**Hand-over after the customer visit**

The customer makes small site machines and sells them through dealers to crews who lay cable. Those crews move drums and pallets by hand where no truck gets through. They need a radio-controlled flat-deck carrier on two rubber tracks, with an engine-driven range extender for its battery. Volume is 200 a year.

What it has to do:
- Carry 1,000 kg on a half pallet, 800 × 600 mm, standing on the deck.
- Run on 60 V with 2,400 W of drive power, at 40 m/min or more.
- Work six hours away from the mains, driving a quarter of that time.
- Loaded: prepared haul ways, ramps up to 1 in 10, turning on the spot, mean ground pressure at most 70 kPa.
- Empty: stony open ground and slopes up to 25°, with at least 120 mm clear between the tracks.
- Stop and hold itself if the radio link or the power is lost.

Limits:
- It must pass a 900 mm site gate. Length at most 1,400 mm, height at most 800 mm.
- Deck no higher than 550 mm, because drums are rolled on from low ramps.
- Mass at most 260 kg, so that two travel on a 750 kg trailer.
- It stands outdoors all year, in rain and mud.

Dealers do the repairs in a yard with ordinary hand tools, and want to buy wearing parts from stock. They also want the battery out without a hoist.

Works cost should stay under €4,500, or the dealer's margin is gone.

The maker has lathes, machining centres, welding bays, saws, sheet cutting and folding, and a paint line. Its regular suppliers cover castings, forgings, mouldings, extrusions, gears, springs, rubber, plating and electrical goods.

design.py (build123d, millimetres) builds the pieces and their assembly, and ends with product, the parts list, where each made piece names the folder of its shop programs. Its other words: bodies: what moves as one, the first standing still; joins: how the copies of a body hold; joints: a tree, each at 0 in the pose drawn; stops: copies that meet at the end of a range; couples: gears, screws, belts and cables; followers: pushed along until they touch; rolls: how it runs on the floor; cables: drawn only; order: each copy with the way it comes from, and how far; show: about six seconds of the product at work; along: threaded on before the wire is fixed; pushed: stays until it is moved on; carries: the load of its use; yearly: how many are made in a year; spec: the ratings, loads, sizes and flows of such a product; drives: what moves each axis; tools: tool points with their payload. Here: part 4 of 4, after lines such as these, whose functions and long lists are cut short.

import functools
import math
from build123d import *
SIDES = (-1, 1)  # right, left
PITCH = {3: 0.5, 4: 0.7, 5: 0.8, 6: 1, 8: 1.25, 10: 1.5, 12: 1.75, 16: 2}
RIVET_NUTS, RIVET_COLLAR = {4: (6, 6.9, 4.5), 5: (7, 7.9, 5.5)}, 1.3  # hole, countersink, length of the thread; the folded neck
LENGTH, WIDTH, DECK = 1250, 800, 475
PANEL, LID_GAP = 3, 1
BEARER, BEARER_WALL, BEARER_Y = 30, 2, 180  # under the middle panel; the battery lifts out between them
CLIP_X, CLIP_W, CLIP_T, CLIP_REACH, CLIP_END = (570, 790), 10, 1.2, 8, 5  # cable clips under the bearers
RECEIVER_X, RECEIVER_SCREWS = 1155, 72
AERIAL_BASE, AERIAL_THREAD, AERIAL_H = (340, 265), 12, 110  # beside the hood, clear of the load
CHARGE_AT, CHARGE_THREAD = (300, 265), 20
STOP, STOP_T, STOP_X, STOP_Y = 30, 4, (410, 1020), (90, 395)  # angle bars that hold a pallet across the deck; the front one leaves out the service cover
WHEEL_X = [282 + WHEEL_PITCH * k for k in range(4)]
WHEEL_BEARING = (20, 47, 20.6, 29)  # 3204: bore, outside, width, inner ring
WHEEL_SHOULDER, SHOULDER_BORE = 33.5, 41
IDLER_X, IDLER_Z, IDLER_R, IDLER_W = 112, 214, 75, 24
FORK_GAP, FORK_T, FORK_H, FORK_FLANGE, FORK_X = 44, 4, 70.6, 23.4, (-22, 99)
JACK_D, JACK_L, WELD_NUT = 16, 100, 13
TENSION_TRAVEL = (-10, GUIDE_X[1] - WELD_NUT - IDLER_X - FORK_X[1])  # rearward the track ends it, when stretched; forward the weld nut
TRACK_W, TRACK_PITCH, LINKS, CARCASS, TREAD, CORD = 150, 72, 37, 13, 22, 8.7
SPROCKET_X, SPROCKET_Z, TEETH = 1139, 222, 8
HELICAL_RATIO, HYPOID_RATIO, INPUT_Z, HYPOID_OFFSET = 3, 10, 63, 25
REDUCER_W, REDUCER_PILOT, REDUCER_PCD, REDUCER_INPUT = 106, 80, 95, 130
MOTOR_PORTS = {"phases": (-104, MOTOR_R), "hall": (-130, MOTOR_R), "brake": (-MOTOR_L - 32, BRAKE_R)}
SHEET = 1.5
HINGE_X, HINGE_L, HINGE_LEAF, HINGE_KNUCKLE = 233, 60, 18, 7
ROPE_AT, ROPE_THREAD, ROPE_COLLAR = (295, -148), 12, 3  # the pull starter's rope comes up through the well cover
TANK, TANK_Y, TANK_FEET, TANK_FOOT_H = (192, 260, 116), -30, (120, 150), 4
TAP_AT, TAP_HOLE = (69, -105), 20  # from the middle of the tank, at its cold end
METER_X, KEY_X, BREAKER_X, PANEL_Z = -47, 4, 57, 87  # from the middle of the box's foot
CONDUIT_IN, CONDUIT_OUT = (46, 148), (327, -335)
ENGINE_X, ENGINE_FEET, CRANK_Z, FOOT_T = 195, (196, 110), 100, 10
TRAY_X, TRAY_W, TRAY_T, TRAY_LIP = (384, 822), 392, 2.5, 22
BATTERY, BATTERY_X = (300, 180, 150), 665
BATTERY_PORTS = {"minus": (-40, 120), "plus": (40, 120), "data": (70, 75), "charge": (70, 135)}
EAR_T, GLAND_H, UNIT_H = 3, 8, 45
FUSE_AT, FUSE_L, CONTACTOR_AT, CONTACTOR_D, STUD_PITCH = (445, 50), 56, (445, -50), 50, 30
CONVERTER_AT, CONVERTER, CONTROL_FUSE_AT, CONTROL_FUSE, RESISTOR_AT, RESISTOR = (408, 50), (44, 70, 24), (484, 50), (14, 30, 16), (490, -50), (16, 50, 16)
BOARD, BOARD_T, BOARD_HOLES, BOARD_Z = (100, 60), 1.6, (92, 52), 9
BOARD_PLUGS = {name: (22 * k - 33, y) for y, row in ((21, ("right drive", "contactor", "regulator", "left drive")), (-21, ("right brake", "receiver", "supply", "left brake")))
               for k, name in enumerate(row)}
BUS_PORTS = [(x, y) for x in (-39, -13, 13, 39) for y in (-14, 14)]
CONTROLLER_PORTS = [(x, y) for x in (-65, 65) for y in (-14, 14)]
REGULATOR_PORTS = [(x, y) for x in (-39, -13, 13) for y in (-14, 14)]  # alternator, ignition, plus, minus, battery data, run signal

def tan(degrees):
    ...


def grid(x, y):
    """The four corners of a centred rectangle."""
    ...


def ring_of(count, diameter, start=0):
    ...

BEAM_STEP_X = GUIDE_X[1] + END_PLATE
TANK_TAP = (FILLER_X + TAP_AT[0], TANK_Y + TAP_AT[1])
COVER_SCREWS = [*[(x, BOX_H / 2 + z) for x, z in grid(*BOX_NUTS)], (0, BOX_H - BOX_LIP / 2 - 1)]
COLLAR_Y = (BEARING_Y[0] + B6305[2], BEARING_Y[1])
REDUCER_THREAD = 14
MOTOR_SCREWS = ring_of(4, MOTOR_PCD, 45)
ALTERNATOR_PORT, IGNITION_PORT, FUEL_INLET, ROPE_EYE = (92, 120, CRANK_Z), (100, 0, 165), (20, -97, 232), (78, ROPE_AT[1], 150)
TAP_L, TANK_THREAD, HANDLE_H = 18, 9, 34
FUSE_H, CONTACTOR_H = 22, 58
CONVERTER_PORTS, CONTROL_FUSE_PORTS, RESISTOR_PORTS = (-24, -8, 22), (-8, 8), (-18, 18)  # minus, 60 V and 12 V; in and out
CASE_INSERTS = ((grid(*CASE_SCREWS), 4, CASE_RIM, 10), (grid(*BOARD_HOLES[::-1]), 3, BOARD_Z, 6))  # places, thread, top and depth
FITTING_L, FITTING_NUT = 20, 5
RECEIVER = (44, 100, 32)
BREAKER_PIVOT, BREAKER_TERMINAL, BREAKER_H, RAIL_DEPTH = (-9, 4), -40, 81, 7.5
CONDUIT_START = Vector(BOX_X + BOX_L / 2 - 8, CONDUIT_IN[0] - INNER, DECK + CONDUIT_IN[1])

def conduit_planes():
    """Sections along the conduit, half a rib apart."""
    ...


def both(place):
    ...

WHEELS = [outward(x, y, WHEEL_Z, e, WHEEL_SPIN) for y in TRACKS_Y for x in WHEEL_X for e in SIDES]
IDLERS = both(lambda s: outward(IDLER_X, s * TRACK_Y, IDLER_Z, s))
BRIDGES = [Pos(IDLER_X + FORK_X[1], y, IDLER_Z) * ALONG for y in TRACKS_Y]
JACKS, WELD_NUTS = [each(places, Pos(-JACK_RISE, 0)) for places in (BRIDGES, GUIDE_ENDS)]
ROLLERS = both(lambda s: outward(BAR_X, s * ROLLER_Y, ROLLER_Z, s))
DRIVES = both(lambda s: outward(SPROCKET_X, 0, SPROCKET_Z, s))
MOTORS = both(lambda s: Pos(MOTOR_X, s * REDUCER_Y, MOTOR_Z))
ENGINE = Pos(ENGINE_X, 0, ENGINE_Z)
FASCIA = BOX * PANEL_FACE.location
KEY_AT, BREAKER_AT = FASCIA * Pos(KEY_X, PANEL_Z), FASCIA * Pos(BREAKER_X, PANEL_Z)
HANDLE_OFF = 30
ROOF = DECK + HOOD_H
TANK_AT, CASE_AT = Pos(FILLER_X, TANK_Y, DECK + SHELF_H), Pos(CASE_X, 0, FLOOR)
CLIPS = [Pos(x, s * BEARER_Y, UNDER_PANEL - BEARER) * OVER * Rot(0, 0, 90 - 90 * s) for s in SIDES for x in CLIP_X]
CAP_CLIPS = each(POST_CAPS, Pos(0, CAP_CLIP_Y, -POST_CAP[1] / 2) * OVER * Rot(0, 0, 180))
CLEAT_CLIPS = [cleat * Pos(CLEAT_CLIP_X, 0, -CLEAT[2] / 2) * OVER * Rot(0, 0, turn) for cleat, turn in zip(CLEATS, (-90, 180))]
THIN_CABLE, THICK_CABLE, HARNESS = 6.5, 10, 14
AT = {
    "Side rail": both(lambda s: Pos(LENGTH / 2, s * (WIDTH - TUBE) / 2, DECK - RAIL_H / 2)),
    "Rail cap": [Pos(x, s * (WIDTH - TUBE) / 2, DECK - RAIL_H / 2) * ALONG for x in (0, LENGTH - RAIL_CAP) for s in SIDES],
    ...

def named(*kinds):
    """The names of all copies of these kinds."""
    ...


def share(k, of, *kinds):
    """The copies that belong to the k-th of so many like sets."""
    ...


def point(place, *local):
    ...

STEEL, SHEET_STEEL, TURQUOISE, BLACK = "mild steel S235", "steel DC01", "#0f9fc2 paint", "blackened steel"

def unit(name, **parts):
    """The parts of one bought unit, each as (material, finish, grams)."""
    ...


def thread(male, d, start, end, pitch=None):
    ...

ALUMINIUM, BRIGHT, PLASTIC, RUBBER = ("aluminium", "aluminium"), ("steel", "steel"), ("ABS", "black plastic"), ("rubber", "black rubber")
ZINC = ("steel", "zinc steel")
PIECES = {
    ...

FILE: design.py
    **unit("shaft circlip DIN 471 20 x 1.2, groove 19 x 1.3", Wheel_circlip=("spring steel", BLACK, 1.3)),
    **unit("bore circlip DIN 472 62 x 2, groove 65 x 2.15", Housing_circlip=("spring steel", BLACK, 11)),
    **unit("rotary shaft seal 40 x 62 x 7, type AS, nbr", Hub_seal=(*RUBBER, 27.1)),
    **unit("parallel key DIN6885 A 8 x 7 x 100, steel C45", Drive_key=(*BRIGHT, 43)),
    **unit("parallel key DIN6885 A 8 x 7 x 56, steel C45", Hub_key=(*BRIGHT, 24)),
    **unit("shim ring DIN 988 12 x 18 x 2", Roller_shim=(*BRIGHT, 2.2)),
    **unit("spring lock washer M8, DIN 127 B, 8.1 x 14.8 x 2", Guard_spring_washer=(*ZINC, 1.6)),
    **unit("large washer ISO7093 M4, 12 x 1", Button_cap_washer=(*ZINC, 0.8)),
    **unit("large washer ISO7093 M12, 37 x 3", Idler_washer=(*ZINC, 22)),
    **unit("shoulder screw ISO7379 12 x 25, M10", Roller_screw=(*ZINC, 48)),
    **unit("weld nut DIN 929 M16", Weld_nut=("steel", TURQUOISE, 29)),
    **unit("blind rivet nut M5, reduced head, steel, set flush in 3 mm", Deck_rivet_nut=(*ZINC, 1.64)),
    **unit("blind rivet nut M5, reduced head, steel, set flush in 2.5 mm", Tray_rivet_nut=(*ZINC, 1.64)),
    **unit("blind rivet nut M4, reduced head, steel, set flush in 2 mm", Clip_rivet_nut=(*ZINC, 1.1)),
    **unit("nylon P-clip 6.5 mm, 10 wide, M4", Thin_cable_clip=("PA6", "black plastic", 0.7)),
    **unit("nylon P-clip 10 mm, 10 wide, M4", Thick_cable_clip=("PA6", "black plastic", 0.9)),
    **unit("nylon P-clip 14 mm, 10 wide, M4", Harness_clip=("PA6", "black plastic", 1.1)),
    **unit("blind rivet 3.2 x 8, dome, aluminium, grip 3.5 to 5", Blind_rivet_body=(*ALUMINIUM, 0.19), Blind_rivet_mandrel=(*ZINC, 0.22)),
    # Every screw that has no lock nut is set with medium threadlocker. The retainer screws get 25 N m.
    **{kind: {"bought": size, "finish": BLACK} for kind, size in (
        ("Idler screw", "ISO4762 M12x20"), ("Retainer screw", "ISO4762 M10x25"), ("Reducer screw", "ISO4762 M8x35"), ("Sprocket screw", "ISO4762 M8x30"),
        ("Motor screw", "ISO4762 M8x25"), ("Tension screw", "ISO4017 M16x100"), ("Box screw", "ISO7045 M4x8"))},
    **{kind: {"bought": size, "finish": "zinc steel"} for kind, size in (
        ("Wheel cap screw", "ISO7380 M4x8"), ("Tension lock nut", "ISO4035 M16"), ("Roller washer", "ISO7089 M10"), ("Roller nut", "ISO4035 M10"),
        ("Mount nut", "ISO7040 M8"), ("Tray screw", "ISO7045 M6x12"), ("Strap screw", "ISO7045 M5x12"), ("Unit screw", "ISO7045 M5x14"),
        ("Foot screw", "ISO7045 M5x14"), ("Clip screw", "ISO7045 M4x12"), ("Short clip screw", "ISO7045 M4x8"), ("Tank screw", "ISO7045 M6x10"),
        ("Receiver screw", "ISO7045 M6x12"), ("Panel screw", "ISO7045 M6x10"), ("Cover screw", "ISO7045 M5x12"), ("Button washer", "DIN137 M6"),
        ("Button screw", "ISO7045 M4x16"), ("Button nut", "ISO10511 M4"), ("Guard washer", "ISO7089 M8"), ("Guard bolt", "ISO4017 M8x16"),
        ("Clinch nut", "CLINCH M4"), ("Box nut", "ISO10511 M4"), ("Lid screw", "ISO7045 M4x16"), ("Board screw", "ISO7045 M3x6"))},
}
THREADS = {
    "Weld nut": [thread(False, JACK_D, (0, 0, 0), (0, 0, WELD_NUT))],
    **{kind: [thread(False, m, (0, 0, -grip - RIVET_COLLAR), (0, 0, -grip - RIVET_COLLAR - RIVET_NUTS[m][2]))]
       for kind, m, grip in (("Deck rivet nut", 5, PANEL), ("Tray rivet nut", 5, TRAY_T), ("Clip rivet nut", 4, BEARER_WALL))},
    "Roller screw": [thread(True, 10, (0, 0, -25), (0, 0, -41))],
    "Mount plate": [thread(True, 8, (0, 0, 0), (0, 0, -20))],
    "Key switch": [thread(True, 22, (0, 0, 0), (0, 0, -14), 1.5)],
    "Key switch nut": [thread(False, 22, (0, 0, -SHEET), (0, 0, -SHEET - 5), 1.5)],
    "Receiver": both(lambda s: thread(False, 6, (0, s * RECEIVER_SCREWS / 2, 0), (0, s * RECEIVER_SCREWS / 2, -12))),
    "Reducer case": [*[thread(False, 8, (x, s * REDUCER_W / 2, z), (x, s * (REDUCER_W / 2 - REDUCER_THREAD), z)) for s in SIDES for x, z in ring_of(4, REDUCER_PCD, 45)],
                     *[thread(False, 8, (-REDUCER_INPUT, y, INPUT_Z + z), (REDUCER_THREAD - REDUCER_INPUT, y, INPUT_Z + z)) for y, z in MOTOR_SCREWS]],
    "Fuel tank": [thread(False, 6, (x, y, 0), (x, y, TANK_THREAD)) for x, y in grid(*TANK_FEET)],
    "Board case": [thread(False, m, (x, y, top), (x, y, top - deep)) for places, m, top, deep in CASE_INSERTS for x, y in places],
    **{kind: [thread(True, d, (0, 0, 0), (0, 0, -FITTING_L), 1)] for kind, d in (("Aerial", AERIAL_THREAD), ("Charge socket", CHARGE_THREAD), ("Rope guide", ROPE_THREAD))},
    **{kind: [thread(False, d, (0, 0, 0), (0, 0, FITTING_NUT), 1)] for kind, d in (("Aerial nut", AERIAL_THREAD), ("Charge socket nut", CHARGE_THREAD), ("Rope guide nut", ROPE_THREAD))},
}
for kind, threads in THREADS.items():
    PIECES[kind]["threads"] = threads
for kind in ("Wheel circlip", "Housing circlip", "Conduit", "Deck grommet", "Box grommet", "Aerial grommet"):
    PIECES[kind]["flexible"] = True
for kind in ("Blind rivet body", "Blind rivet mandrel", "Deck rivet nut", "Tray rivet nut", "Clip rivet nut"):
    PIECES[kind]["set"] = True

# What moves, and how

X, Y, Z = [1, 0, 0], [0, 1, 0], [0, 0, 1]
HANDS = list(enumerate(("right", "left")))
WHEEL_NAMES = [f"{hand} wheel {n + 1} {face}" for k, hand in HANDS for n in range(len(WHEEL_X)) for face in ("outer", "inner")[::1 - 2 * k]]
BODIES = {
    "frame": named("Side rail"),
    "crankshaft": named("Engine crankshaft"),
    "hatch": named("Hatch", "Hinge moving leaf"),
    "turn button": named("Turn button"),
    "key": named("Ignition key", "Key ring", "Key cap"),
    "breaker": named("Breaker handle"),
    **{name: share(k, len(WHEELS), "Road wheel", "Wheel bearing outer ring", "Wheel cap", "Wheel cap screw") for k, name in enumerate(WHEEL_NAMES)},
    **{f"{hand} {body}": share(k, 2, *kinds) for k, hand in HANDS for body, kinds in {
        "sprocket": ("Drive shaft", "Drive bearing inner ring", "Drive key", "Hub key", "Sprocket hub", "Sprocket ring", "Sprocket screw", "Sprocket retainer", "Retainer screw",
                     "Reducer wheel"),
        "layshaft": ("Reducer layshaft",),
        "rotor": ("Motor rotor", "Brake disc", "Reducer pinion"),
        "fork": ("Fork arm", "Fork bridge", "Idler axle", "Idler bearing inner ring", "Idler spacer", "Idler washer", "Idler screw"),
        "idler": ("Idler", "Idler bearing outer ring"),
        "tension screw": ("Tension screw",),
        "lock nut": ("Tension lock nut",),
        "roller": ("Carrier roller", "Roller bearing outer ring"),
    }.items()},
}


def joint(name, place, axis, on="frame", kind="hinge", **more):
    return {"name": name, "type": kind, "on": on, "moves": name, "at": point(place), "axis": axis, **more}


TURNS = 360 / PITCH[JACK_D]  # degrees of the tension screw for each mm
LOCK_NUT_RUN = IDLER_X + FORK_X[1] + JACK_L - BEAM_STEP_X - 8  # up to the screw's head
HATCH_OPEN, BUTTON_SWING, BUTTON_FREE, KEY_ON = 184, [-252, 16], -120, 90
JOINTS = [
    joint("crankshaft", ENGINE * Pos(0, 0, CRANK_Z), Y),
    joint("turn button", AT["Turn button"][0], Z, range=BUTTON_SWING, holds_by=["Button washer-1", "Turn button-1"]),
    joint("hatch", Pos(HINGE_X, 0, ROOF + HINGE_KNUCKLE / 2), Y, range=[0, HATCH_OPEN], after={"turn button": BUTTON_FREE}, holds_by="hand"),
    joint("key", KEY_AT, Y, range=[0, KEY_ON], holds_by=["Key switch-1", "Ignition key-1"]),
    joint("breaker", AT["Breaker handle"][0], [-1, 0, 0], range=[0, 2 * HANDLE_OFF], holds_by=["Breaker-1", "Breaker handle-1"]),
    *[joint(name, WHEELS[k] * Pos(0, 0, WHEEL_SHOULDER + WHEEL_BEARING[2] / 2), Y) for k, name in enumerate(WHEEL_NAMES)],
]
COUPLES = []
for k, hand in HANDS:
    n, sprocket = k + 1, f"{hand} sprocket"
    JOINTS += [
        joint(sprocket, DRIVES[k] * Pos(0, 0, sum(COLLAR_Y) / 2), Y),
        joint(f"{hand} layshaft", AT["Layshaft bearing"][k], X),
        joint(f"{hand} rotor", MOTORS[k], X),
        joint(f"{hand} roller", ROLLERS[k], Y),
        joint(f"{hand} fork", BRIDGES[k], X, kind="slide", range=list(TENSION_TRAVEL)),
        joint(f"{hand} idler", IDLERS[k], Y, on=f"{hand} fork"),
        joint(f"{hand} tension screw", WELD_NUTS[k], X, kind="screw", pitch=PITCH[JACK_D], range=[mm * TURNS for mm in TENSION_TRAVEL],
              after={f"{hand} lock nut": -TENSION_TRAVEL[0] * TURNS}, holds_by=[f"Tension lock nut-{n}", f"Guide plate-{n}"]),
        joint(f"{hand} lock nut", AT["Tension lock nut"][k], X, on=f"{hand} tension screw", kind="screw", pitch=PITCH[JACK_D], range=[0, LOCK_NUT_RUN * TURNS]),
    ]
    COUPLES += [
        {"follows": f"{hand} layshaft", "drive": sprocket, "ratio": HYPOID_RATIO, "between": [f"Reducer layshaft-{n}", f"Reducer wheel-{n}"], "unit": True},
        {"follows": f"{hand} rotor", "drive": f"{hand} layshaft", "ratio": -HELICAL_RATIO, "between": [f"Reducer pinion-{n}", f"Reducer layshaft-{n}"], "unit": True},
        *[{"follows": name, "drive": sprocket, "between": [BODIES[name][0], f"Sprocket ring-{n}"], "belt": f"Track-{n}"}
          for name in (f"{hand} idler", f"{hand} roller", *[wheel for wheel in WHEEL_NAMES if wheel.startswith(hand)])],
    ]


def pairs(how, first, second):
    """Joins each copy of the first kind to its like-placed copy of the second."""
    ones, others = named(first), named(second)
    count = max(len(ones), len(others))
    return [[ones[k * len(ones) // count], others[k * len(others) // count], how] for k in range(count)]


def welds(*seams):
    return [[a, b, "weld"] for a, others in seams for b in others]


JOINS = [
    *welds(*[(rail, named("Rear rail", "Cross rail") + named("Rail cap")[k::2] + share(k, 2, "Panel ledge", "Corner panel")) for k, rail in enumerate(named("Side rail"))],
           *[(tube, named("Rear rail") + ["Cross rail-1"]) for tube in named("Rear stringer")],
           *[(tube, ["Cross rail-2", "Cross rail-3"]) for tube in named("Front stringer", "Front panel")],
           *[(tube, ["Cross rail-1", "Cross rail-2"]) for tube in named("Panel bearer")],
           ("Right panel-1", ["Side rail-1", "Rear stringer-1"]), ("Left panel-1", ["Side rail-2", "Rear stringer-2"]),
           ("Rear stop-1", ["Cross rail-1", *named("Side rail")]),
           ("Cable trough-1", ["Side rail-1", "Rear stringer-1"]), ("Cross rail-1", named("Post cap")), ("Cross tube-1", named("Post")), ("Skid plate-1", named("Drive plate")),
           *[(plate, ["Cross rail-2", "Cross rail-3", "Cross tube-2"]) for plate in named("Drive plate")],
           *[(beam, named("Cross tube", "Centre bar")) for beam in named("Track beam")],
           ("Cross tube-1", named("Tray pad")), ("Cross tube-2", named("Drive gusset")), ("Centre bar-1", named("Roller bracket")),
           ("Cross rail-3", named("Front hanger")), ("Cross rail-1", ["Rib cleat-1"]), ("Cross rail-2", ["Rib cleat-2"]), ("Rear rail-1", named("Rear hanger")), ("Engine cradle-1", named("Rear hanger")),
           ("Drive plate-1", ["Front hanger-2"]), ("Drive plate-2", ["Front hanger-1"]), ("Hood-1", ["Hinge fixed leaf-1"]), ("Hatch-1", ["Hinge moving leaf-1"])),
    *[join for a, b in (("Front stop", "Side rail"), ("Front stop", "Corner panel"), ("Front stop", "Front stringer"), ("Front stop", "Front panel"),
                        ("Corner panel", "Front stringer"), ("Drive plate", "Front stringer"), ("Beam nose", "Track beam"), ("Axle lug", "Track beam"), ("Wheel axle", "Axle lug"),
                        ("Tension guide", "Track beam"), ("Guide plate", "Tension guide"), ("Guide plate", "Track beam"), ("Weld nut", "Guide plate"), ("Rear hanger", "Post"),
                        ("Post", "Post cap"), ("Drive gusset", "Drive plate"), ("Panel rib", "Middle panel"), ("Fork arm", "Fork bridge"), ("Box foot", "Control box"), ("Roof strip", "Control box"))
      for join in pairs("weld", a, b)],
    *[join for a, b in (("Wheel bearing outer ring", "Road wheel"), ("Idler bearing outer ring", "Idler"), ("Roller bearing outer ring", "Carrier roller"),
                        ("Drive bearing inner ring", "Drive shaft"), ("Hub seal", "Bearing housing")) for join in pairs("press", a, b)],
    *[[nut, sheet, "press"] for nut, sheet in zip(named("Clinch nut"), 4 * named("Control box") + named("Roof strip"))],
    *pairs("glue", "Mount plate", "Mount rubber"),  # vulcanised on by their maker
    *pairs("glue", "Hatch pad", "Hood"),
    *pairs("glue", "Battery cushion", "Battery tray"),
    *pairs("glue", "Box gasket", "Box back"),
    ["Rating plate-1", "Side rail-1", "glue"],
    ["Meter-1", "Control box-1", "snap"],
    ["Key ring-1", "Ignition key-1", "linked"],
    ["Key cap-1", "Key ring-1", "linked"],
]

# Order of assembly

UP, DOWN, AHEAD, BEHIND, LEFT, RIGHT = Z, [0, 0, -1], X, [-1, 0, 0], Y, [0, -1, 0]


def put(names, way=None, travel=40):
    return {"put": names, "from": list(way), "travel": travel} if way else {"put": names}


def built(name, steps, way=None, travel=40, path=None):
    """Built aside, then put in as one."""
    return [{"group": name, "steps": steps}, {"put": [f"@{name}"], "path": path} if path else put([f"@{name}"], way, travel)]


def facing(place):
    return [round(c, 4) for c in Plane(place).z_dir]


def against(way):
    return [-c for c in way]


def rings(k, of, kind):
    return share(k, of, f"{kind} bearing inner ring", f"{kind} bearing outer ring")


ORDER = [
    # The frame is welded in a jig and powder coated
    put(["Side rail-1"]), put(named("Rear rail", "Cross rail"), LEFT), put(["Side rail-2"], LEFT),
    put(named("Rail cap")[:2], BEHIND), put(named("Rail cap")[2:], AHEAD),
    put(named("Rear stringer", "Front stringer", "Panel bearer", "Panel ledge"), UP, 60), put(named("Rib cleat", "Post cap"), DOWN),
    put(named("Left panel", "Right panel", "Corner panel", "Front panel"), UP), put(named("Cable trough"), DOWN, 80),
    put(named("Rear stop", "Front stop"), UP),
    put(named("Post", "Drive plate"), DOWN, 100), put(named("Cross tube", "Skid plate"), DOWN, 60),
    put(["Track beam-1"], RIGHT, 100), put(["Track beam-2"], LEFT, 100), put(named("Beam nose"), AHEAD, 60), put(named("Drive gusset"), AHEAD, 220),
    put(named("Centre bar"), LEFT, 800), put(named("Tray pad"), UP, 30), put(named("Roller bracket"), UP, 30), put(named("Axle lug"), DOWN, 100),
    put(named("Rear hanger"), BEHIND, 400), put(named("Front hanger"), AHEAD, 60), put(named("Engine cradle"), LEFT, 650),
]
for k, hand in HANDS:
    ORDER += [put(share(k, 2, "Wheel axle"), facing(DRIVES[k]), 140),
              *built(f"{hand} guide", [put(share(k, 2, "Guide plate")), *[put(share(k, 2, kind), BEHIND) for kind in ("Weld nut", "Tension guide")]], BEHIND, 300)]
# Rivet nuts, cable clips, battery tray and receiver
ORDER += [
    put(named("Deck rivet nut"), UP), put(named("Clip rivet nut"), DOWN), put(named("Thin cable clip", "Thick cable clip", "Harness clip"), DOWN),
    put(named("Clip screw", "Short clip screw"), DOWN),
    *built("tray", [put(named("Battery tray")), put(named("Tray rivet nut", "Battery cushion"), UP),
                    put(named("Motor controller", "Junction box", "Generator regulator", "Main fuse", "Contactor", "Precharge resistor", "Converter", "Control fuse"), UP),
                    put(named("Unit screw")[:-2], UP)], path=[[0, 0, 10], [900, 0, 0]]),
    put(named("Tray screw"), UP),
    {"put": named("Receiver"), "path": [[0, 0, -120], [200, 0, 0]]}, put(named("Receiver screw"), UP), put(named("Aerial grommet", "Deck grommet", "Aerial", "Charge socket"), UP),
    put(named("Aerial nut", "Charge socket nut"), DOWN),
]
# Drives, tensioners and rollers
for k, hand in HANDS:
    out = facing(DRIVES[k])
    inward = against(out)
    ORDER += [
        {"group": f"{hand} shaft", "steps": [put(share(k, 2, "Drive shaft")), put(rings(2 * k, 4, "Drive"), inward, 140), put(rings(2 * k + 1, 4, "Drive"), out, 90),
                                             put(share(k, 2, "Drive key") + share(2 * k, 4, "Hub key"), AHEAD), put(share(2 * k + 1, 4, "Hub key"), BEHIND)]},
        *built(f"{hand} housing", [put(share(k, 2, "Bearing housing")), put([f"@{hand} shaft"], out, 200), put(share(k, 2, "Housing circlip"), out, 80),
                                   put(share(k, 2, "Hub seal"), out, 80)], path=[[160 * c for c in inward], [200, 0, 0]]),
        *built(f"{hand} gear motor", [put(share(k, 2, "Reducer case", "Reducer wheel", "Reducer layshaft", "Reducer pinion", "Reducer bearing", "Reducer seal", "Layshaft bearing",
                                                "Pinion bearing")),
                                      put(share(k, 2, "Motor housing", "Motor stator", "Motor rotor", "Motor bearing", "Hall board", "Brake body", "Brake disc"), BEHIND, 60),
                                      put(share(k, 2, "Motor screw"), BEHIND)], path=[[120 * c for c in inward], [0, 0, 15], [450, 0, 0]]),
        put(share(k, 2, "Reducer screw"), out),
        *built(f"{hand} sprocket", [put(share(k, 2, "Sprocket hub")), put(share(k, 2, "Sprocket ring"), inward, 60), put(share(k, 2, "Sprocket screw"), inward)], out, 80),
        put(share(k, 2, "Sprocket retainer"), out), put(share(k, 2, "Retainer screw"), out),
    ]
    ORDER += [
        {"group": f"{hand} idler", "steps": [put(share(k, 2, "Idler")), *[put(rings(2 * k + e, 4, "Idler"), way) for e, way in enumerate((RIGHT, LEFT))],
                                             put(share(k, 2, "Idler axle"), out, 60), *[put(share(2 * k + e, 4, "Idler spacer"), way) for e, way in enumerate((RIGHT, LEFT))]]},
        {"group": f"{hand} fork", "steps": [put(share(k, 2, "Fork bridge")), put(share(2 * k, 4, "Fork arm"), RIGHT), put(share(2 * k + 1, 4, "Fork arm"), LEFT),
                                            put([f"@{hand} idler"], BEHIND, 120),
                                            *[put(share(2 * k + e, 4, kind), way) for kind in ("Idler washer", "Idler screw") for e, way in enumerate((RIGHT, LEFT))]]},
        put([f"@{hand} fork"], BEHIND, 120),
        *built(f"{hand} tension screw", [put(share(k, 2, "Tension screw")), put(share(k, 2, "Tension lock nut"), BEHIND, 100)], AHEAD, 90),
        *built(f"{hand} roller", [put(share(k, 2, "Carrier roller")), put(rings(2 * k, 4, "Roller"), inward), put(share(k, 2, "Roller shim"), out),
                                  put(rings(2 * k + 1, 4, "Roller"), out), put(share(k, 2, "Roller screw"), inward, 50), put(share(k, 2, "Roller spacer"), out)],
               path=[[25 * c for c in inward], [100, 0, 0], [150 * c for c in out]]),
        put(share(k, 2, "Roller washer"), out), put(share(k, 2, "Roller nut"), out),
    ]
# Road wheels
for k, name in enumerate(WHEEL_NAMES):
    out, count = facing(WHEELS[k]), len(WHEELS)
    ORDER += [*built(name, [put(share(k, count, "Road wheel")), put(rings(k, count, "Wheel"), out)], out),
              *[put(share(k, count, kind), out, 20) for kind in ("Wheel circlip", "Wheel cap", "Wheel cap screw")]]
ORDER += [
    # The endless tracks are bent and levered on with the forks screwed in
    *[{"put": [track], "in_place": "wound"} for track in named("Track")],
    # Generator, covers and guards
    put(named("Mount rubber", "Mount plate"), UP), put(share(0, 2, "Mount nut"), DOWN),
    {"put": named("Engine block", "Engine crankshaft", "Engine fan cover", "Alternator", "Silencer", "Air cleaner"), "path": [[0, 0, 25], [15, 0, 0], [0, 0, 450]]},
    {"put": share(2, 4, "Mount nut"), "path": [[0, 0, 14], [-150, 0, 0]]}, {"put": share(3, 4, "Mount nut"), "path": [[0, 0, 14], [50, 0, 0], [0, 0, -250]]},
    *built("tank", [put(named("Tank bridge")), put(named("Fuel tank"), UP), put(named("Tank screw"), DOWN)], UP, 80),
    *built("board case", [put(named("Board case")), put(named("Mixing board"), UP, 50), put(named("Board screw"), UP, 50), put(named("Case lid"), UP), put(named("Lid screw"), UP)],
           path=[[0, 0, 140], [-40, 0, 0], [0, 0, 140]]),
    put(named("Unit screw")[-2:], UP),
    put(named("Battery"), UP, 280), put(named("Battery strap"), UP, 280), put(named("Strap screw"), UP),
    *built("middle panel", [put(named("Middle panel")), put(named("Panel rib"), DOWN)], UP), put(named("Panel screw"), UP),
    put(named("Service cover"), UP),
    *built("well cover", [put(named("Well cover")), put(named("Rope guide", "Starter handle"), UP), put(named("Rope guide nut"), DOWN)], UP),
    *built("hood", [put(named("Hood")),
                    *built("hatch", [put(named("Hatch")), put(named("Hinge fixed leaf", "Hinge moving leaf"), DOWN)], UP),
                    put(named("Hatch pad"), LEFT, 200),  # stuck on after coating, with the hatch open
                    *[put(named(kind), UP) for kind in ("Button spacer", "Turn button", "Button washer", "Button cap washer", "Button screw")], put(named("Button nut"), DOWN)], UP, 220),
    put(named("Rear guard"), BEHIND, 120), put(named("Front guard"), AHEAD, 120),
    *[put([named(kind)[k]], facing(place)) for kind in ("Guard washer", "Guard spring washer", "Guard bolt") for k, place in enumerate(AT[kind])],
    put(named("Name plate"), BEHIND), put(named("Blind rivet body", "Blind rivet mandrel"), BEHIND), put(named("Rating plate"), RIGHT),
    # The control box is wired on the bench: conduit and leads go in first, and their loops reach the breaker on the open back.
    # For service it is lifted off its four screws and turned round on the conduit; it holds no fuse and no board.
    {"group": "box back", "steps": [put(named("Box back")), put(named("DIN rail", "Box gasket"), RIGHT), put(named("Box screw")[len(COVER_SCREWS):], LEFT),
                                    put(named("Box nut"), RIGHT), put(named("Breaker", "Breaker handle"), AHEAD, 60)]},
    *built("control box", [put(named("Control box")), *[{"put": [nut], "path": [[0, -10, 0], [-x / 3, 0, 0], [0, 60, 0]]} for nut, (x, _) in zip(named("Clinch nut")[:-1], COVER_SCREWS)],
                           *built("roof strip", [put(named("Roof strip")), put(named("Clinch nut")[-1:], RIGHT)], DOWN, 200),
                           put(named("Box foot"), DOWN), put(named("Meter"), RIGHT),
                           put(named("Key switch", "Ignition key", "Key ring", "Key cap"), RIGHT, 50), put(named("Key switch nut"), LEFT, 80), put(named("Box grommet"), AHEAD),
                           {"put": named("Conduit"), "in_place": "threaded"},
                           put(["@box back"], LEFT, 100), put(named("Box screw")[:len(COVER_SCREWS)], LEFT)], UP),
    put(named("Cover screw", "Foot screw"), UP, 20),
]

# Electrics
# 60 V bus, 50 A rated and 120 A peak, 10 mm2: battery, 100 A fuse, first pole of the 63 A breaker, contactor, junction box.
#   100 ohm across the contactor charge the controllers' 4 mF as soon as the breaker is closed (0.4 s); the board closes it 2 s after the key.
#   All minus leads meet in the junction box; the frame carries no current.
# Generator: its regulator gives up to 50 A, and joins behind the breaker, ahead of the contactor. The battery's data lead tells it the pack's current,
#   voltage and temperature: it holds the charge to 14 A (0.5 C), and ends it at 90 % to leave room for braking, which each controller limits to 14 A.
#   The alternator feeds it 41 A a phase, by a cable of 3 x 6 mm2 with 90 C insulation.
#   While the board's run signal is on, it cranks the engine through the alternator, and lets the ignition work.
# 60 V control, 1.5 A, 0.75 mm2: from the main fuse through the 5 A fuse, the breaker's second pole and the key switch to the converter and the meter.
#   The open breaker cuts it off from the bus too, so motors that generate can't keep the brakes open.
# 12 V, 5.4 A of 10, 1.5 mm2: from the converter to the mixing board. Behind its 7.5 A fuse all cores are 0.75 mm2.
#   It passes the receiver's stop relay, and then feeds both brakes (2.1 A each), the contactor's coil (0.5 A), the run signal and the controllers' enable.
# 5 V, 0.3 A: made on the mixing board for its controller. The Hall sensors take theirs from the motor controllers.
# Each motor: its own 60 A controller, by a phase cable (3 x 6 mm2) and a Hall cable. Throttle, direction and enable come from the mixing board.
# Brakes, contactor and engine: one low-side switch and one lead each from the mixing board, which reads the contactor's auxiliary contact.
# Stop: the transmitter's stop button, or a lost link, opens the receiver's relay, so the drives lose power, the brakes close and the engine stops.
#   The key and the breaker do the same on the vehicle. The hand-held transmitter is sold with the receiver, and is left out
# Flat battery: it is charged at the socket, or the engine is pulled with breaker and key on. The regulator then feeds itself and the bus, and waits 10 s
#   for the run signal. With the brakes' levers latched the carrier can be towed.

MAIN, WIRE, TWO_CORE, FOUR_CORE, SUPPLY, PHASES, COAX = 6, 1.9, 5.5, 6.5, 7, 13, 3  # 10 and 0.75 mm2 with thin walls; 2 and 4 x 0.75; 2 x 1.5; 3 x 6


def cable(d, colour, *corners, beside=0):
    """Straight runs with a bend of 3.3 diameters' radius at each corner. Where there is room, it bends like the thicker cable beside it."""
    corners = [Vector(corner) for corner in corners]
    runs = [b - a for a, b in zip(corners, corners[1:])]
    through = [(corners[0], runs[0])]
    for corner, a, b in zip(corners[1:], runs, runs[1:]):
        turn = 3.3 * tan(a.get_angle(b) / 2)
        ease = max(d * turn, min(beside * turn, 0.45 * a.length, 0.45 * b.length))
        through += [(corner - a.normalized() * ease, a), (corner + b.normalized() * ease, b)] if ease > 0.5 else [(corner, a)]
    through.append((corners[-1], runs[-1]))
    return {"d": d, "finish": f"{colour} rubber", "through": [["frame", [round(c, 1) for c in at], [round(c, 3) for c in way.normalized()]] for at, way in through]}


def arch(start, height, *more):
    """Up from a socket, across at one height, and down into the last."""
    *between, end = more
    return [start, *[(p[0], p[1], height) for p in (start, *between, end)], end]


def over(place, z):
    return (*place[:2], z)


def socket(kind, port, k=0, high=UNIT_H):
    return point(AT[kind][k], *port, high + GLAND_H)


def bus(k):
    return socket("Junction box", BUS_PORTS[k])


def motor_port(k, name):
    x, r = MOTOR_PORTS[name]
    return point(MOTORS[k], x, 0, r + GLAND_H)


def on_board(name):
    return point(AT["Mixing board"][0], *BOARD_PLUGS[name], BOARD_T)


def in_box(*points):
    return [point(FASCIA, *p) for p in points]


def in_clip(clip, d, x=0, y=0, z=0):
    """So far from the middle of a cable clip."""
    return tuple(Vector(point(clip, 0, CLIP_REACH + d / 2, d / 2 + CLIP_T)) + (x, y, z))


def under_bearer(s, d, y=0, z=0):
    """Rearward through both clips of a bearer."""
    rear, front = CLIPS[1 + s:3 + s]
    return in_clip(front, d, 22, y, z), in_clip(rear, d, -22, y, z)


def to_box(y, z):
    """One of the five wires that run through the clip at the post, the trough and the conduit, whose bore they fill to 40 %."""
    start = in_clip(CAP_CLIPS[0], HARNESS)
    line = [Vector(p) for p in (start, (CONDUIT_OUT[0], *start[1:]), (*CONDUIT_OUT, start[2]), *[plane.origin for plane in conduit_planes()[-5:4:-4]], CONDUIT_START)]
    ways = [(b - a).normalized() for a, b in zip(line, line[1:])]
    aside, corners = Vector(0, y, z), []
    for corner, a, b in zip(line[1:], ways, ways[1:] + ways[-1:]):
        aside -= a * (aside.dot(a + b) / a.dot(a + b))  # onto the mitre
        corners.append(corner + aside)
    return corners


def at_post(x, y, z):
    return in_clip(CAP_CLIPS[0], HARNESS, x, y, z)


STUDS = both(lambda s: (0, s * STUD_PITCH / 2))
PACK = {name: point(AT["Battery"][0], -BATTERY[0] / 2 - GLAND_H, *port) for name, port in BATTERY_PORTS.items()}
FUSE_IN, FUSE_OUT = [socket("Main fuse", stud, high=FUSE_H) for stud in STUDS]
MAIN_OUT, MAIN_IN, COIL = [socket("Contactor", stud, high=CONTACTOR_H) for stud in (*STUDS, (STUD_PITCH / 2, 0))]
CONVERTER_MINUS, CONVERTER_IN, CONVERTER_OUT = [socket("Converter", (0, y), high=CONVERTER[2]) for y in CONVERTER_PORTS]
CONTROL_OUT, CONTROL_IN = [socket("Control fuse", (0, y), high=CONTROL_FUSE[2]) for y in CONTROL_FUSE_PORTS]
PRECHARGE = [socket("Precharge resistor", (0, y), high=RESISTOR[2]) for y in RESISTOR_PORTS]
REGULATOR = [socket("Generator regulator", port) for port in REGULATOR_PORTS]
CONTROLS = [[socket("Motor controller", (x, s * y), k) for x, y in CONTROLLER_PORTS] for k, s in enumerate(SIDES)]  # signal, power, phases, Hall
RECEIVER_PLUG = point(AT["Receiver"][0], -RECEIVER[0] / 2 - GLAND_H, 0, -RECEIVER[2] / 2)
AERIAL_PLUG = point(AT["Receiver"][0], 0, RECEIVER[1] / 2 + GLAND_H, -RECEIVER[2] * 0.75)

ALTERNATOR_PLUG, IGNITION_PLUG, CARBURETTOR, RECOIL = [point(ENGINE, *port) for port in (ALTERNATOR_PORT, IGNITION_PORT, FUEL_INLET, ROPE_EYE)]
POLES = both(lambda s: BREAKER_X + s * 9)
TERMINALS = [both(lambda end: (x, PANEL_Z + end * (BREAKER_H / 2 - 8), BREAKER_TERMINAL)) for x in POLES]  # lower and upper
BEHIND_BATTERY, BESIDE_BATTERY = 497, 120  # cables keep outside these, so that the battery and its straps lift out
LIVE, RADIO = in_clip(CLEAT_CLIPS[0], THICK_CABLE), in_clip(CLEAT_CLIPS[1], THIN_CABLE)
CHARGE, FEEDER = in_clip(CAP_CLIPS[1], THICK_CABLE, z=-1.5), in_clip(CAP_CLIPS[1], THICK_CABLE, z=3.5)
CABLES = [
    # 60 V bus
    cable(MAIN, "red", PACK["plus"], over(FUSE_IN, PACK["plus"][2]), FUSE_IN),
    cable(MAIN, "red", *arch(FUSE_OUT, LIVE[2] + 1, (LIVE[0], 25), (LIVE[0], -40))[:-1], at_post(40, -3.2, 0.8), *to_box(-3.2, 0.8),
          *in_box((-20, 153, -59), (-20, 150, -16), (22, 150, -16), (POLES[0], 150, BREAKER_TERMINAL), TERMINALS[0][1])),
    cable(MAIN, "red", MAIN_IN, over(MAIN_IN, 395), at_post(24, 50, 0.8), at_post(24, 3.2, 0.8), *to_box(3.2, 0.8),
          *in_box((6, 143, -55), (6, 20, -55), (POLES[0], 20, BREAKER_TERMINAL), TERMINALS[0][0])),
    cable(MAIN, "red", *arch(MAIN_OUT, 322, bus(1))),
    cable(MAIN, "black", PACK["minus"], (bus(3)[0] - 3, *PACK["minus"][1:]), over(bus(3), PACK["minus"][2]), bus(3)),
    *[cable(WIRE, "red", end, over(end, stud[2] - 4), (stud[0] + 24, stud[1] + 6 * s, stud[2] - 4), (stud[0] + 6, stud[1] + s, stud[2] - 4))
      for s, end, stud in zip(SIDES, PRECHARGE, (MAIN_OUT, MAIN_IN))],
    cable(THICK_CABLE, "orange", *arch(bus(6), 322, CONTROLS[0][1])),
    cable(THICK_CABLE, "orange", *arch(bus(5), 402, (BEHIND_BATTERY, -90), (BEHIND_BATTERY, 110), CONTROLS[1][1])),
    *[cable(PHASES, "orange", *arch(CONTROLS[k][2], 405, motor_port(k, "phases"))) for k, _ in HANDS],
    *[cable(5, "grey", *arch(CONTROLS[k][3], 384, motor_port(k, "hall"))) for k, _ in HANDS],
    # Generator and charging
    cable(PHASES, "orange", ALTERNATOR_PLUG, (400, *ALTERNATOR_PLUG[1:]), over(REGULATOR[0], ALTERNATOR_PLUG[2]), REGULATOR[0]),
    cable(5, "black", IGNITION_PLUG, (330, *IGNITION_PLUG[1:]), over(REGULATOR[1], IGNITION_PLUG[2]), REGULATOR[1]),
    cable(MAIN, "red", *arch(REGULATOR[2], 295, (465, 95), (465, 20))[:-1], (MAIN_IN[0], 0, MAIN_IN[2] - 4), (MAIN_IN[0], MAIN_IN[1] + 6, MAIN_IN[2] - 4)),
    cable(MAIN, "black", *arch(REGULATOR[3], 378, bus(2))),
    cable(5, "grey", PACK["data"], (482, *PACK["data"][1:]), (482, 100, 315), over(REGULATOR[4], 315), REGULATOR[4]),
    cable(SUPPLY, "black", PACK["charge"], (470, *PACK["charge"][1:]), (445, *CHARGE[1:]), (CHARGE_AT[0], *CHARGE[1:]), (*CHARGE_AT, CHARGE[2]), (*CHARGE_AT, DECK - FITTING_L)),
    cable(8, "black", point(TANK_AT, *TAP_AT, -TAP_L), (*TANK_TAP, CARBURETTOR[2]), CARBURETTOR),  # fuel hose
    cable(4, "white", RECOIL, over(RECOIL, RECOIL[2] + 20), (*ROPE_AT, DECK - 30), (*ROPE_AT, DECK + HANDLE_H)),  # starter rope
    # 60 V control
    cable(WIRE, "red", CONTROL_IN, over(CONTROL_IN, 250), (FUSE_OUT[0] + 22, FUSE_OUT[1], 250), (FUSE_OUT[0] + 14, FUSE_OUT[1], FUSE_OUT[2] - 4), (FUSE_OUT[0] + 6, FUSE_OUT[1], FUSE_OUT[2] - 4)),
    cable(WIRE, "red", CONTROL_OUT, over(CONTROL_OUT, 270), (470, 22, 320), (LIVE[0], 30, LIVE[2] - 3.5), (LIVE[0], -40, LIVE[2] - 3.5), at_post(42, 0, -4.6), *to_box(0, -4.6),
          *in_box((80, 150, -42), (80, 150, -10), (10, 136, -10), (10, 136, -26), (POLES[1], 136, -26), (POLES[1], 136, BREAKER_TERMINAL), TERMINALS[1][1]), beside=MAIN),
    cable(WIRE, "red", *in_box(TERMINALS[1][0], (POLES[1], 34, BREAKER_TERMINAL), (POLES[1], 34, -18), (-20, 34, -18), (-20, 34, -44), (KEY_X, PANEL_Z - 6, -44), (KEY_X, PANEL_Z - 6, -36))),
    cable(WIRE, "red", CONVERTER_IN, over(CONVERTER_IN, 360), at_post(22, 50, -4.4), at_post(22, 2.1, -4.4), *to_box(2.1, -4.4),
          *in_box((-14, 142, -47), (-14, PANEL_Z, -47), (KEY_X - 5, PANEL_Z, -47), (KEY_X - 5, PANEL_Z, -36)), beside=MAIN),
    cable(WIRE, "red", *in_box((KEY_X, PANEL_Z + 6, -36), (KEY_X, PANEL_Z + 6, -43), (METER_X + 8, PANEL_Z + 6, -43), (METER_X + 8, PANEL_Z + 6, -19))),
    cable(WIRE, "black", bus(0), over(bus(0), 380), at_post(45, -2.1, -4.4), *to_box(-2.1, -4.4),
          *in_box((METER_X - 8, 145, -44), (METER_X - 8, PANEL_Z, -44), (METER_X - 8, PANEL_Z, -19)), beside=MAIN),
    cable(WIRE, "black", *arch(CONVERTER_MINUS, 290, (CONVERTER_MINUS[0], -110), (440, -185), (500, -185), bus(4))),
    # 12 V and signals
    cable(SUPPLY, "black", on_board("supply"), over(on_board("supply"), 420), (860, 130, 424), *under_bearer(1, HARNESS, 0, -3.2), (470, 125, 415), over(CONVERTER_OUT, 360), CONVERTER_OUT),
    cable(FOUR_CORE, "grey", on_board("receiver"), over(on_board("receiver"), RADIO[2]), RADIO, (1040, *RADIO[1:]), (1085, *RECEIVER_PLUG[1:]), RECEIVER_PLUG),
    cable(COAX, "black", AERIAL_PLUG, (AERIAL_PLUG[0], 120, AERIAL_PLUG[2]), (1040, 150, 428), (920, 168, 428), *under_bearer(1, HARNESS, 3.6, 2.6), (500, 173, 437), (450, *FEEDER[1:]),
          (AERIAL_BASE[0], *FEEDER[1:]), (*AERIAL_BASE, FEEDER[2]), (*AERIAL_BASE, DECK - FITTING_L)),
    cable(TWO_CORE, "grey", on_board("regulator"), over(on_board("regulator"), 424), (845, 100, 432), *under_bearer(1, HARNESS, -2.2, 3), over(REGULATOR[5], 436), REGULATOR[5]),
    cable(FOUR_CORE, "grey", on_board("contactor"), over(on_board("contactor"), 424), (845, -120, 430), *under_bearer(-1, THIN_CABLE), (475, -110, 425), over(COIL, 385), COIL),
    *[cable(FOUR_CORE, "grey", *arch(on_board(f"{hand} drive"), 345, (835, s * BESIDE_BATTERY), (665, s * BESIDE_BATTERY), CONTROLS[k][0])) for (k, hand), s in zip(HANDS, SIDES)],
    *[cable(TWO_CORE, "black", *arch(on_board(f"{hand} brake"), 366, motor_port(k, "brake"))) for k, hand in HANDS],
]

ROLL = TEETH * TRACK_PITCH  # mm for one turn of the sprockets

product = {
    "name": "Tracked chassis platform with range extender",
    "yearly": 200,
    "pieces": PIECES,
    "bodies": BODIES,
    "joins": JOINS,
    "joints": JOINTS,
    "couples": COUPLES,
    # Each screw's flat end pushes its fork rearward, against the track
    "followers": [{"joint": f"{hand} fork", "between": [f"Fork bridge-{k + 1}", f"Tension screw-{k + 1}"], "pushed": True} for k, hand in HANDS],
    "stops": [{"joint": "hatch", "at": 0, "between": ["Hatch-1", "Hatch pad-1"]}, {"joint": "hatch", "at": HATCH_OPEN, "between": ["Hatch-1", "Hinge fixed leaf-1"]}],
    # 4.8 N m x 30 x 0.92 = 132 N m, which pulls 1440 N on each track; at 60 A, 11.6 N m give 320. 480 degrees a second are 46 m/min.
    # A turn on the spot with 1000 kg takes 216 N m at a friction of 0.7. Each brake holds 120, and the loaded ramp takes 55.
    "drives": [{"joint": f"{hand} sprocket", "by": [f"Motor stator-{k + 1}", f"Motor rotor-{k + 1}"], "rated": 132, "peak": 320, "speed": 480, "brake": True} for k, hand in HANDS],
    "tools": [{"on": "Middle panel-1", "at": [sum(STOP_X) / 2, 0, DECK], "payload_kg": 1000}],
    "carries": [{"on": named("Middle panel", "Front panel", "Side rail", "Cross rail"), "newtons": 9810}],
    "rolls": {"along": X, "wheels": []},
    "cables": CABLES,
    "order": ORDER,
    "show": [
        {"move": {"breaker": 2 * HANDLE_OFF}, "seconds": 0.5},
        {"move": {"key": KEY_ON}, "seconds": 0.5},
        {"move": {"roll": 2 * ROLL, "right sprocket": 720, "left sprocket": 720, "crankshaft": 2520}, "seconds": 2.5},
        {"move": {"right sprocket": 810, "left sprocket": 630, "crankshaft": 3240}, "seconds": 0.7},  # steering
        {"move": {"roll": 0, "right sprocket": 90, "left sprocket": -90, "crankshaft": 5760}, "seconds": 2.5},
    ],
    "spec": {"size": [1260, 800, 690], "grams": 210000, "volts": 60, "watts": 2400,
             "loads": [{"joint": f"{hand} sprocket", "newton_metres": 320} for k, hand in HANDS]},
}
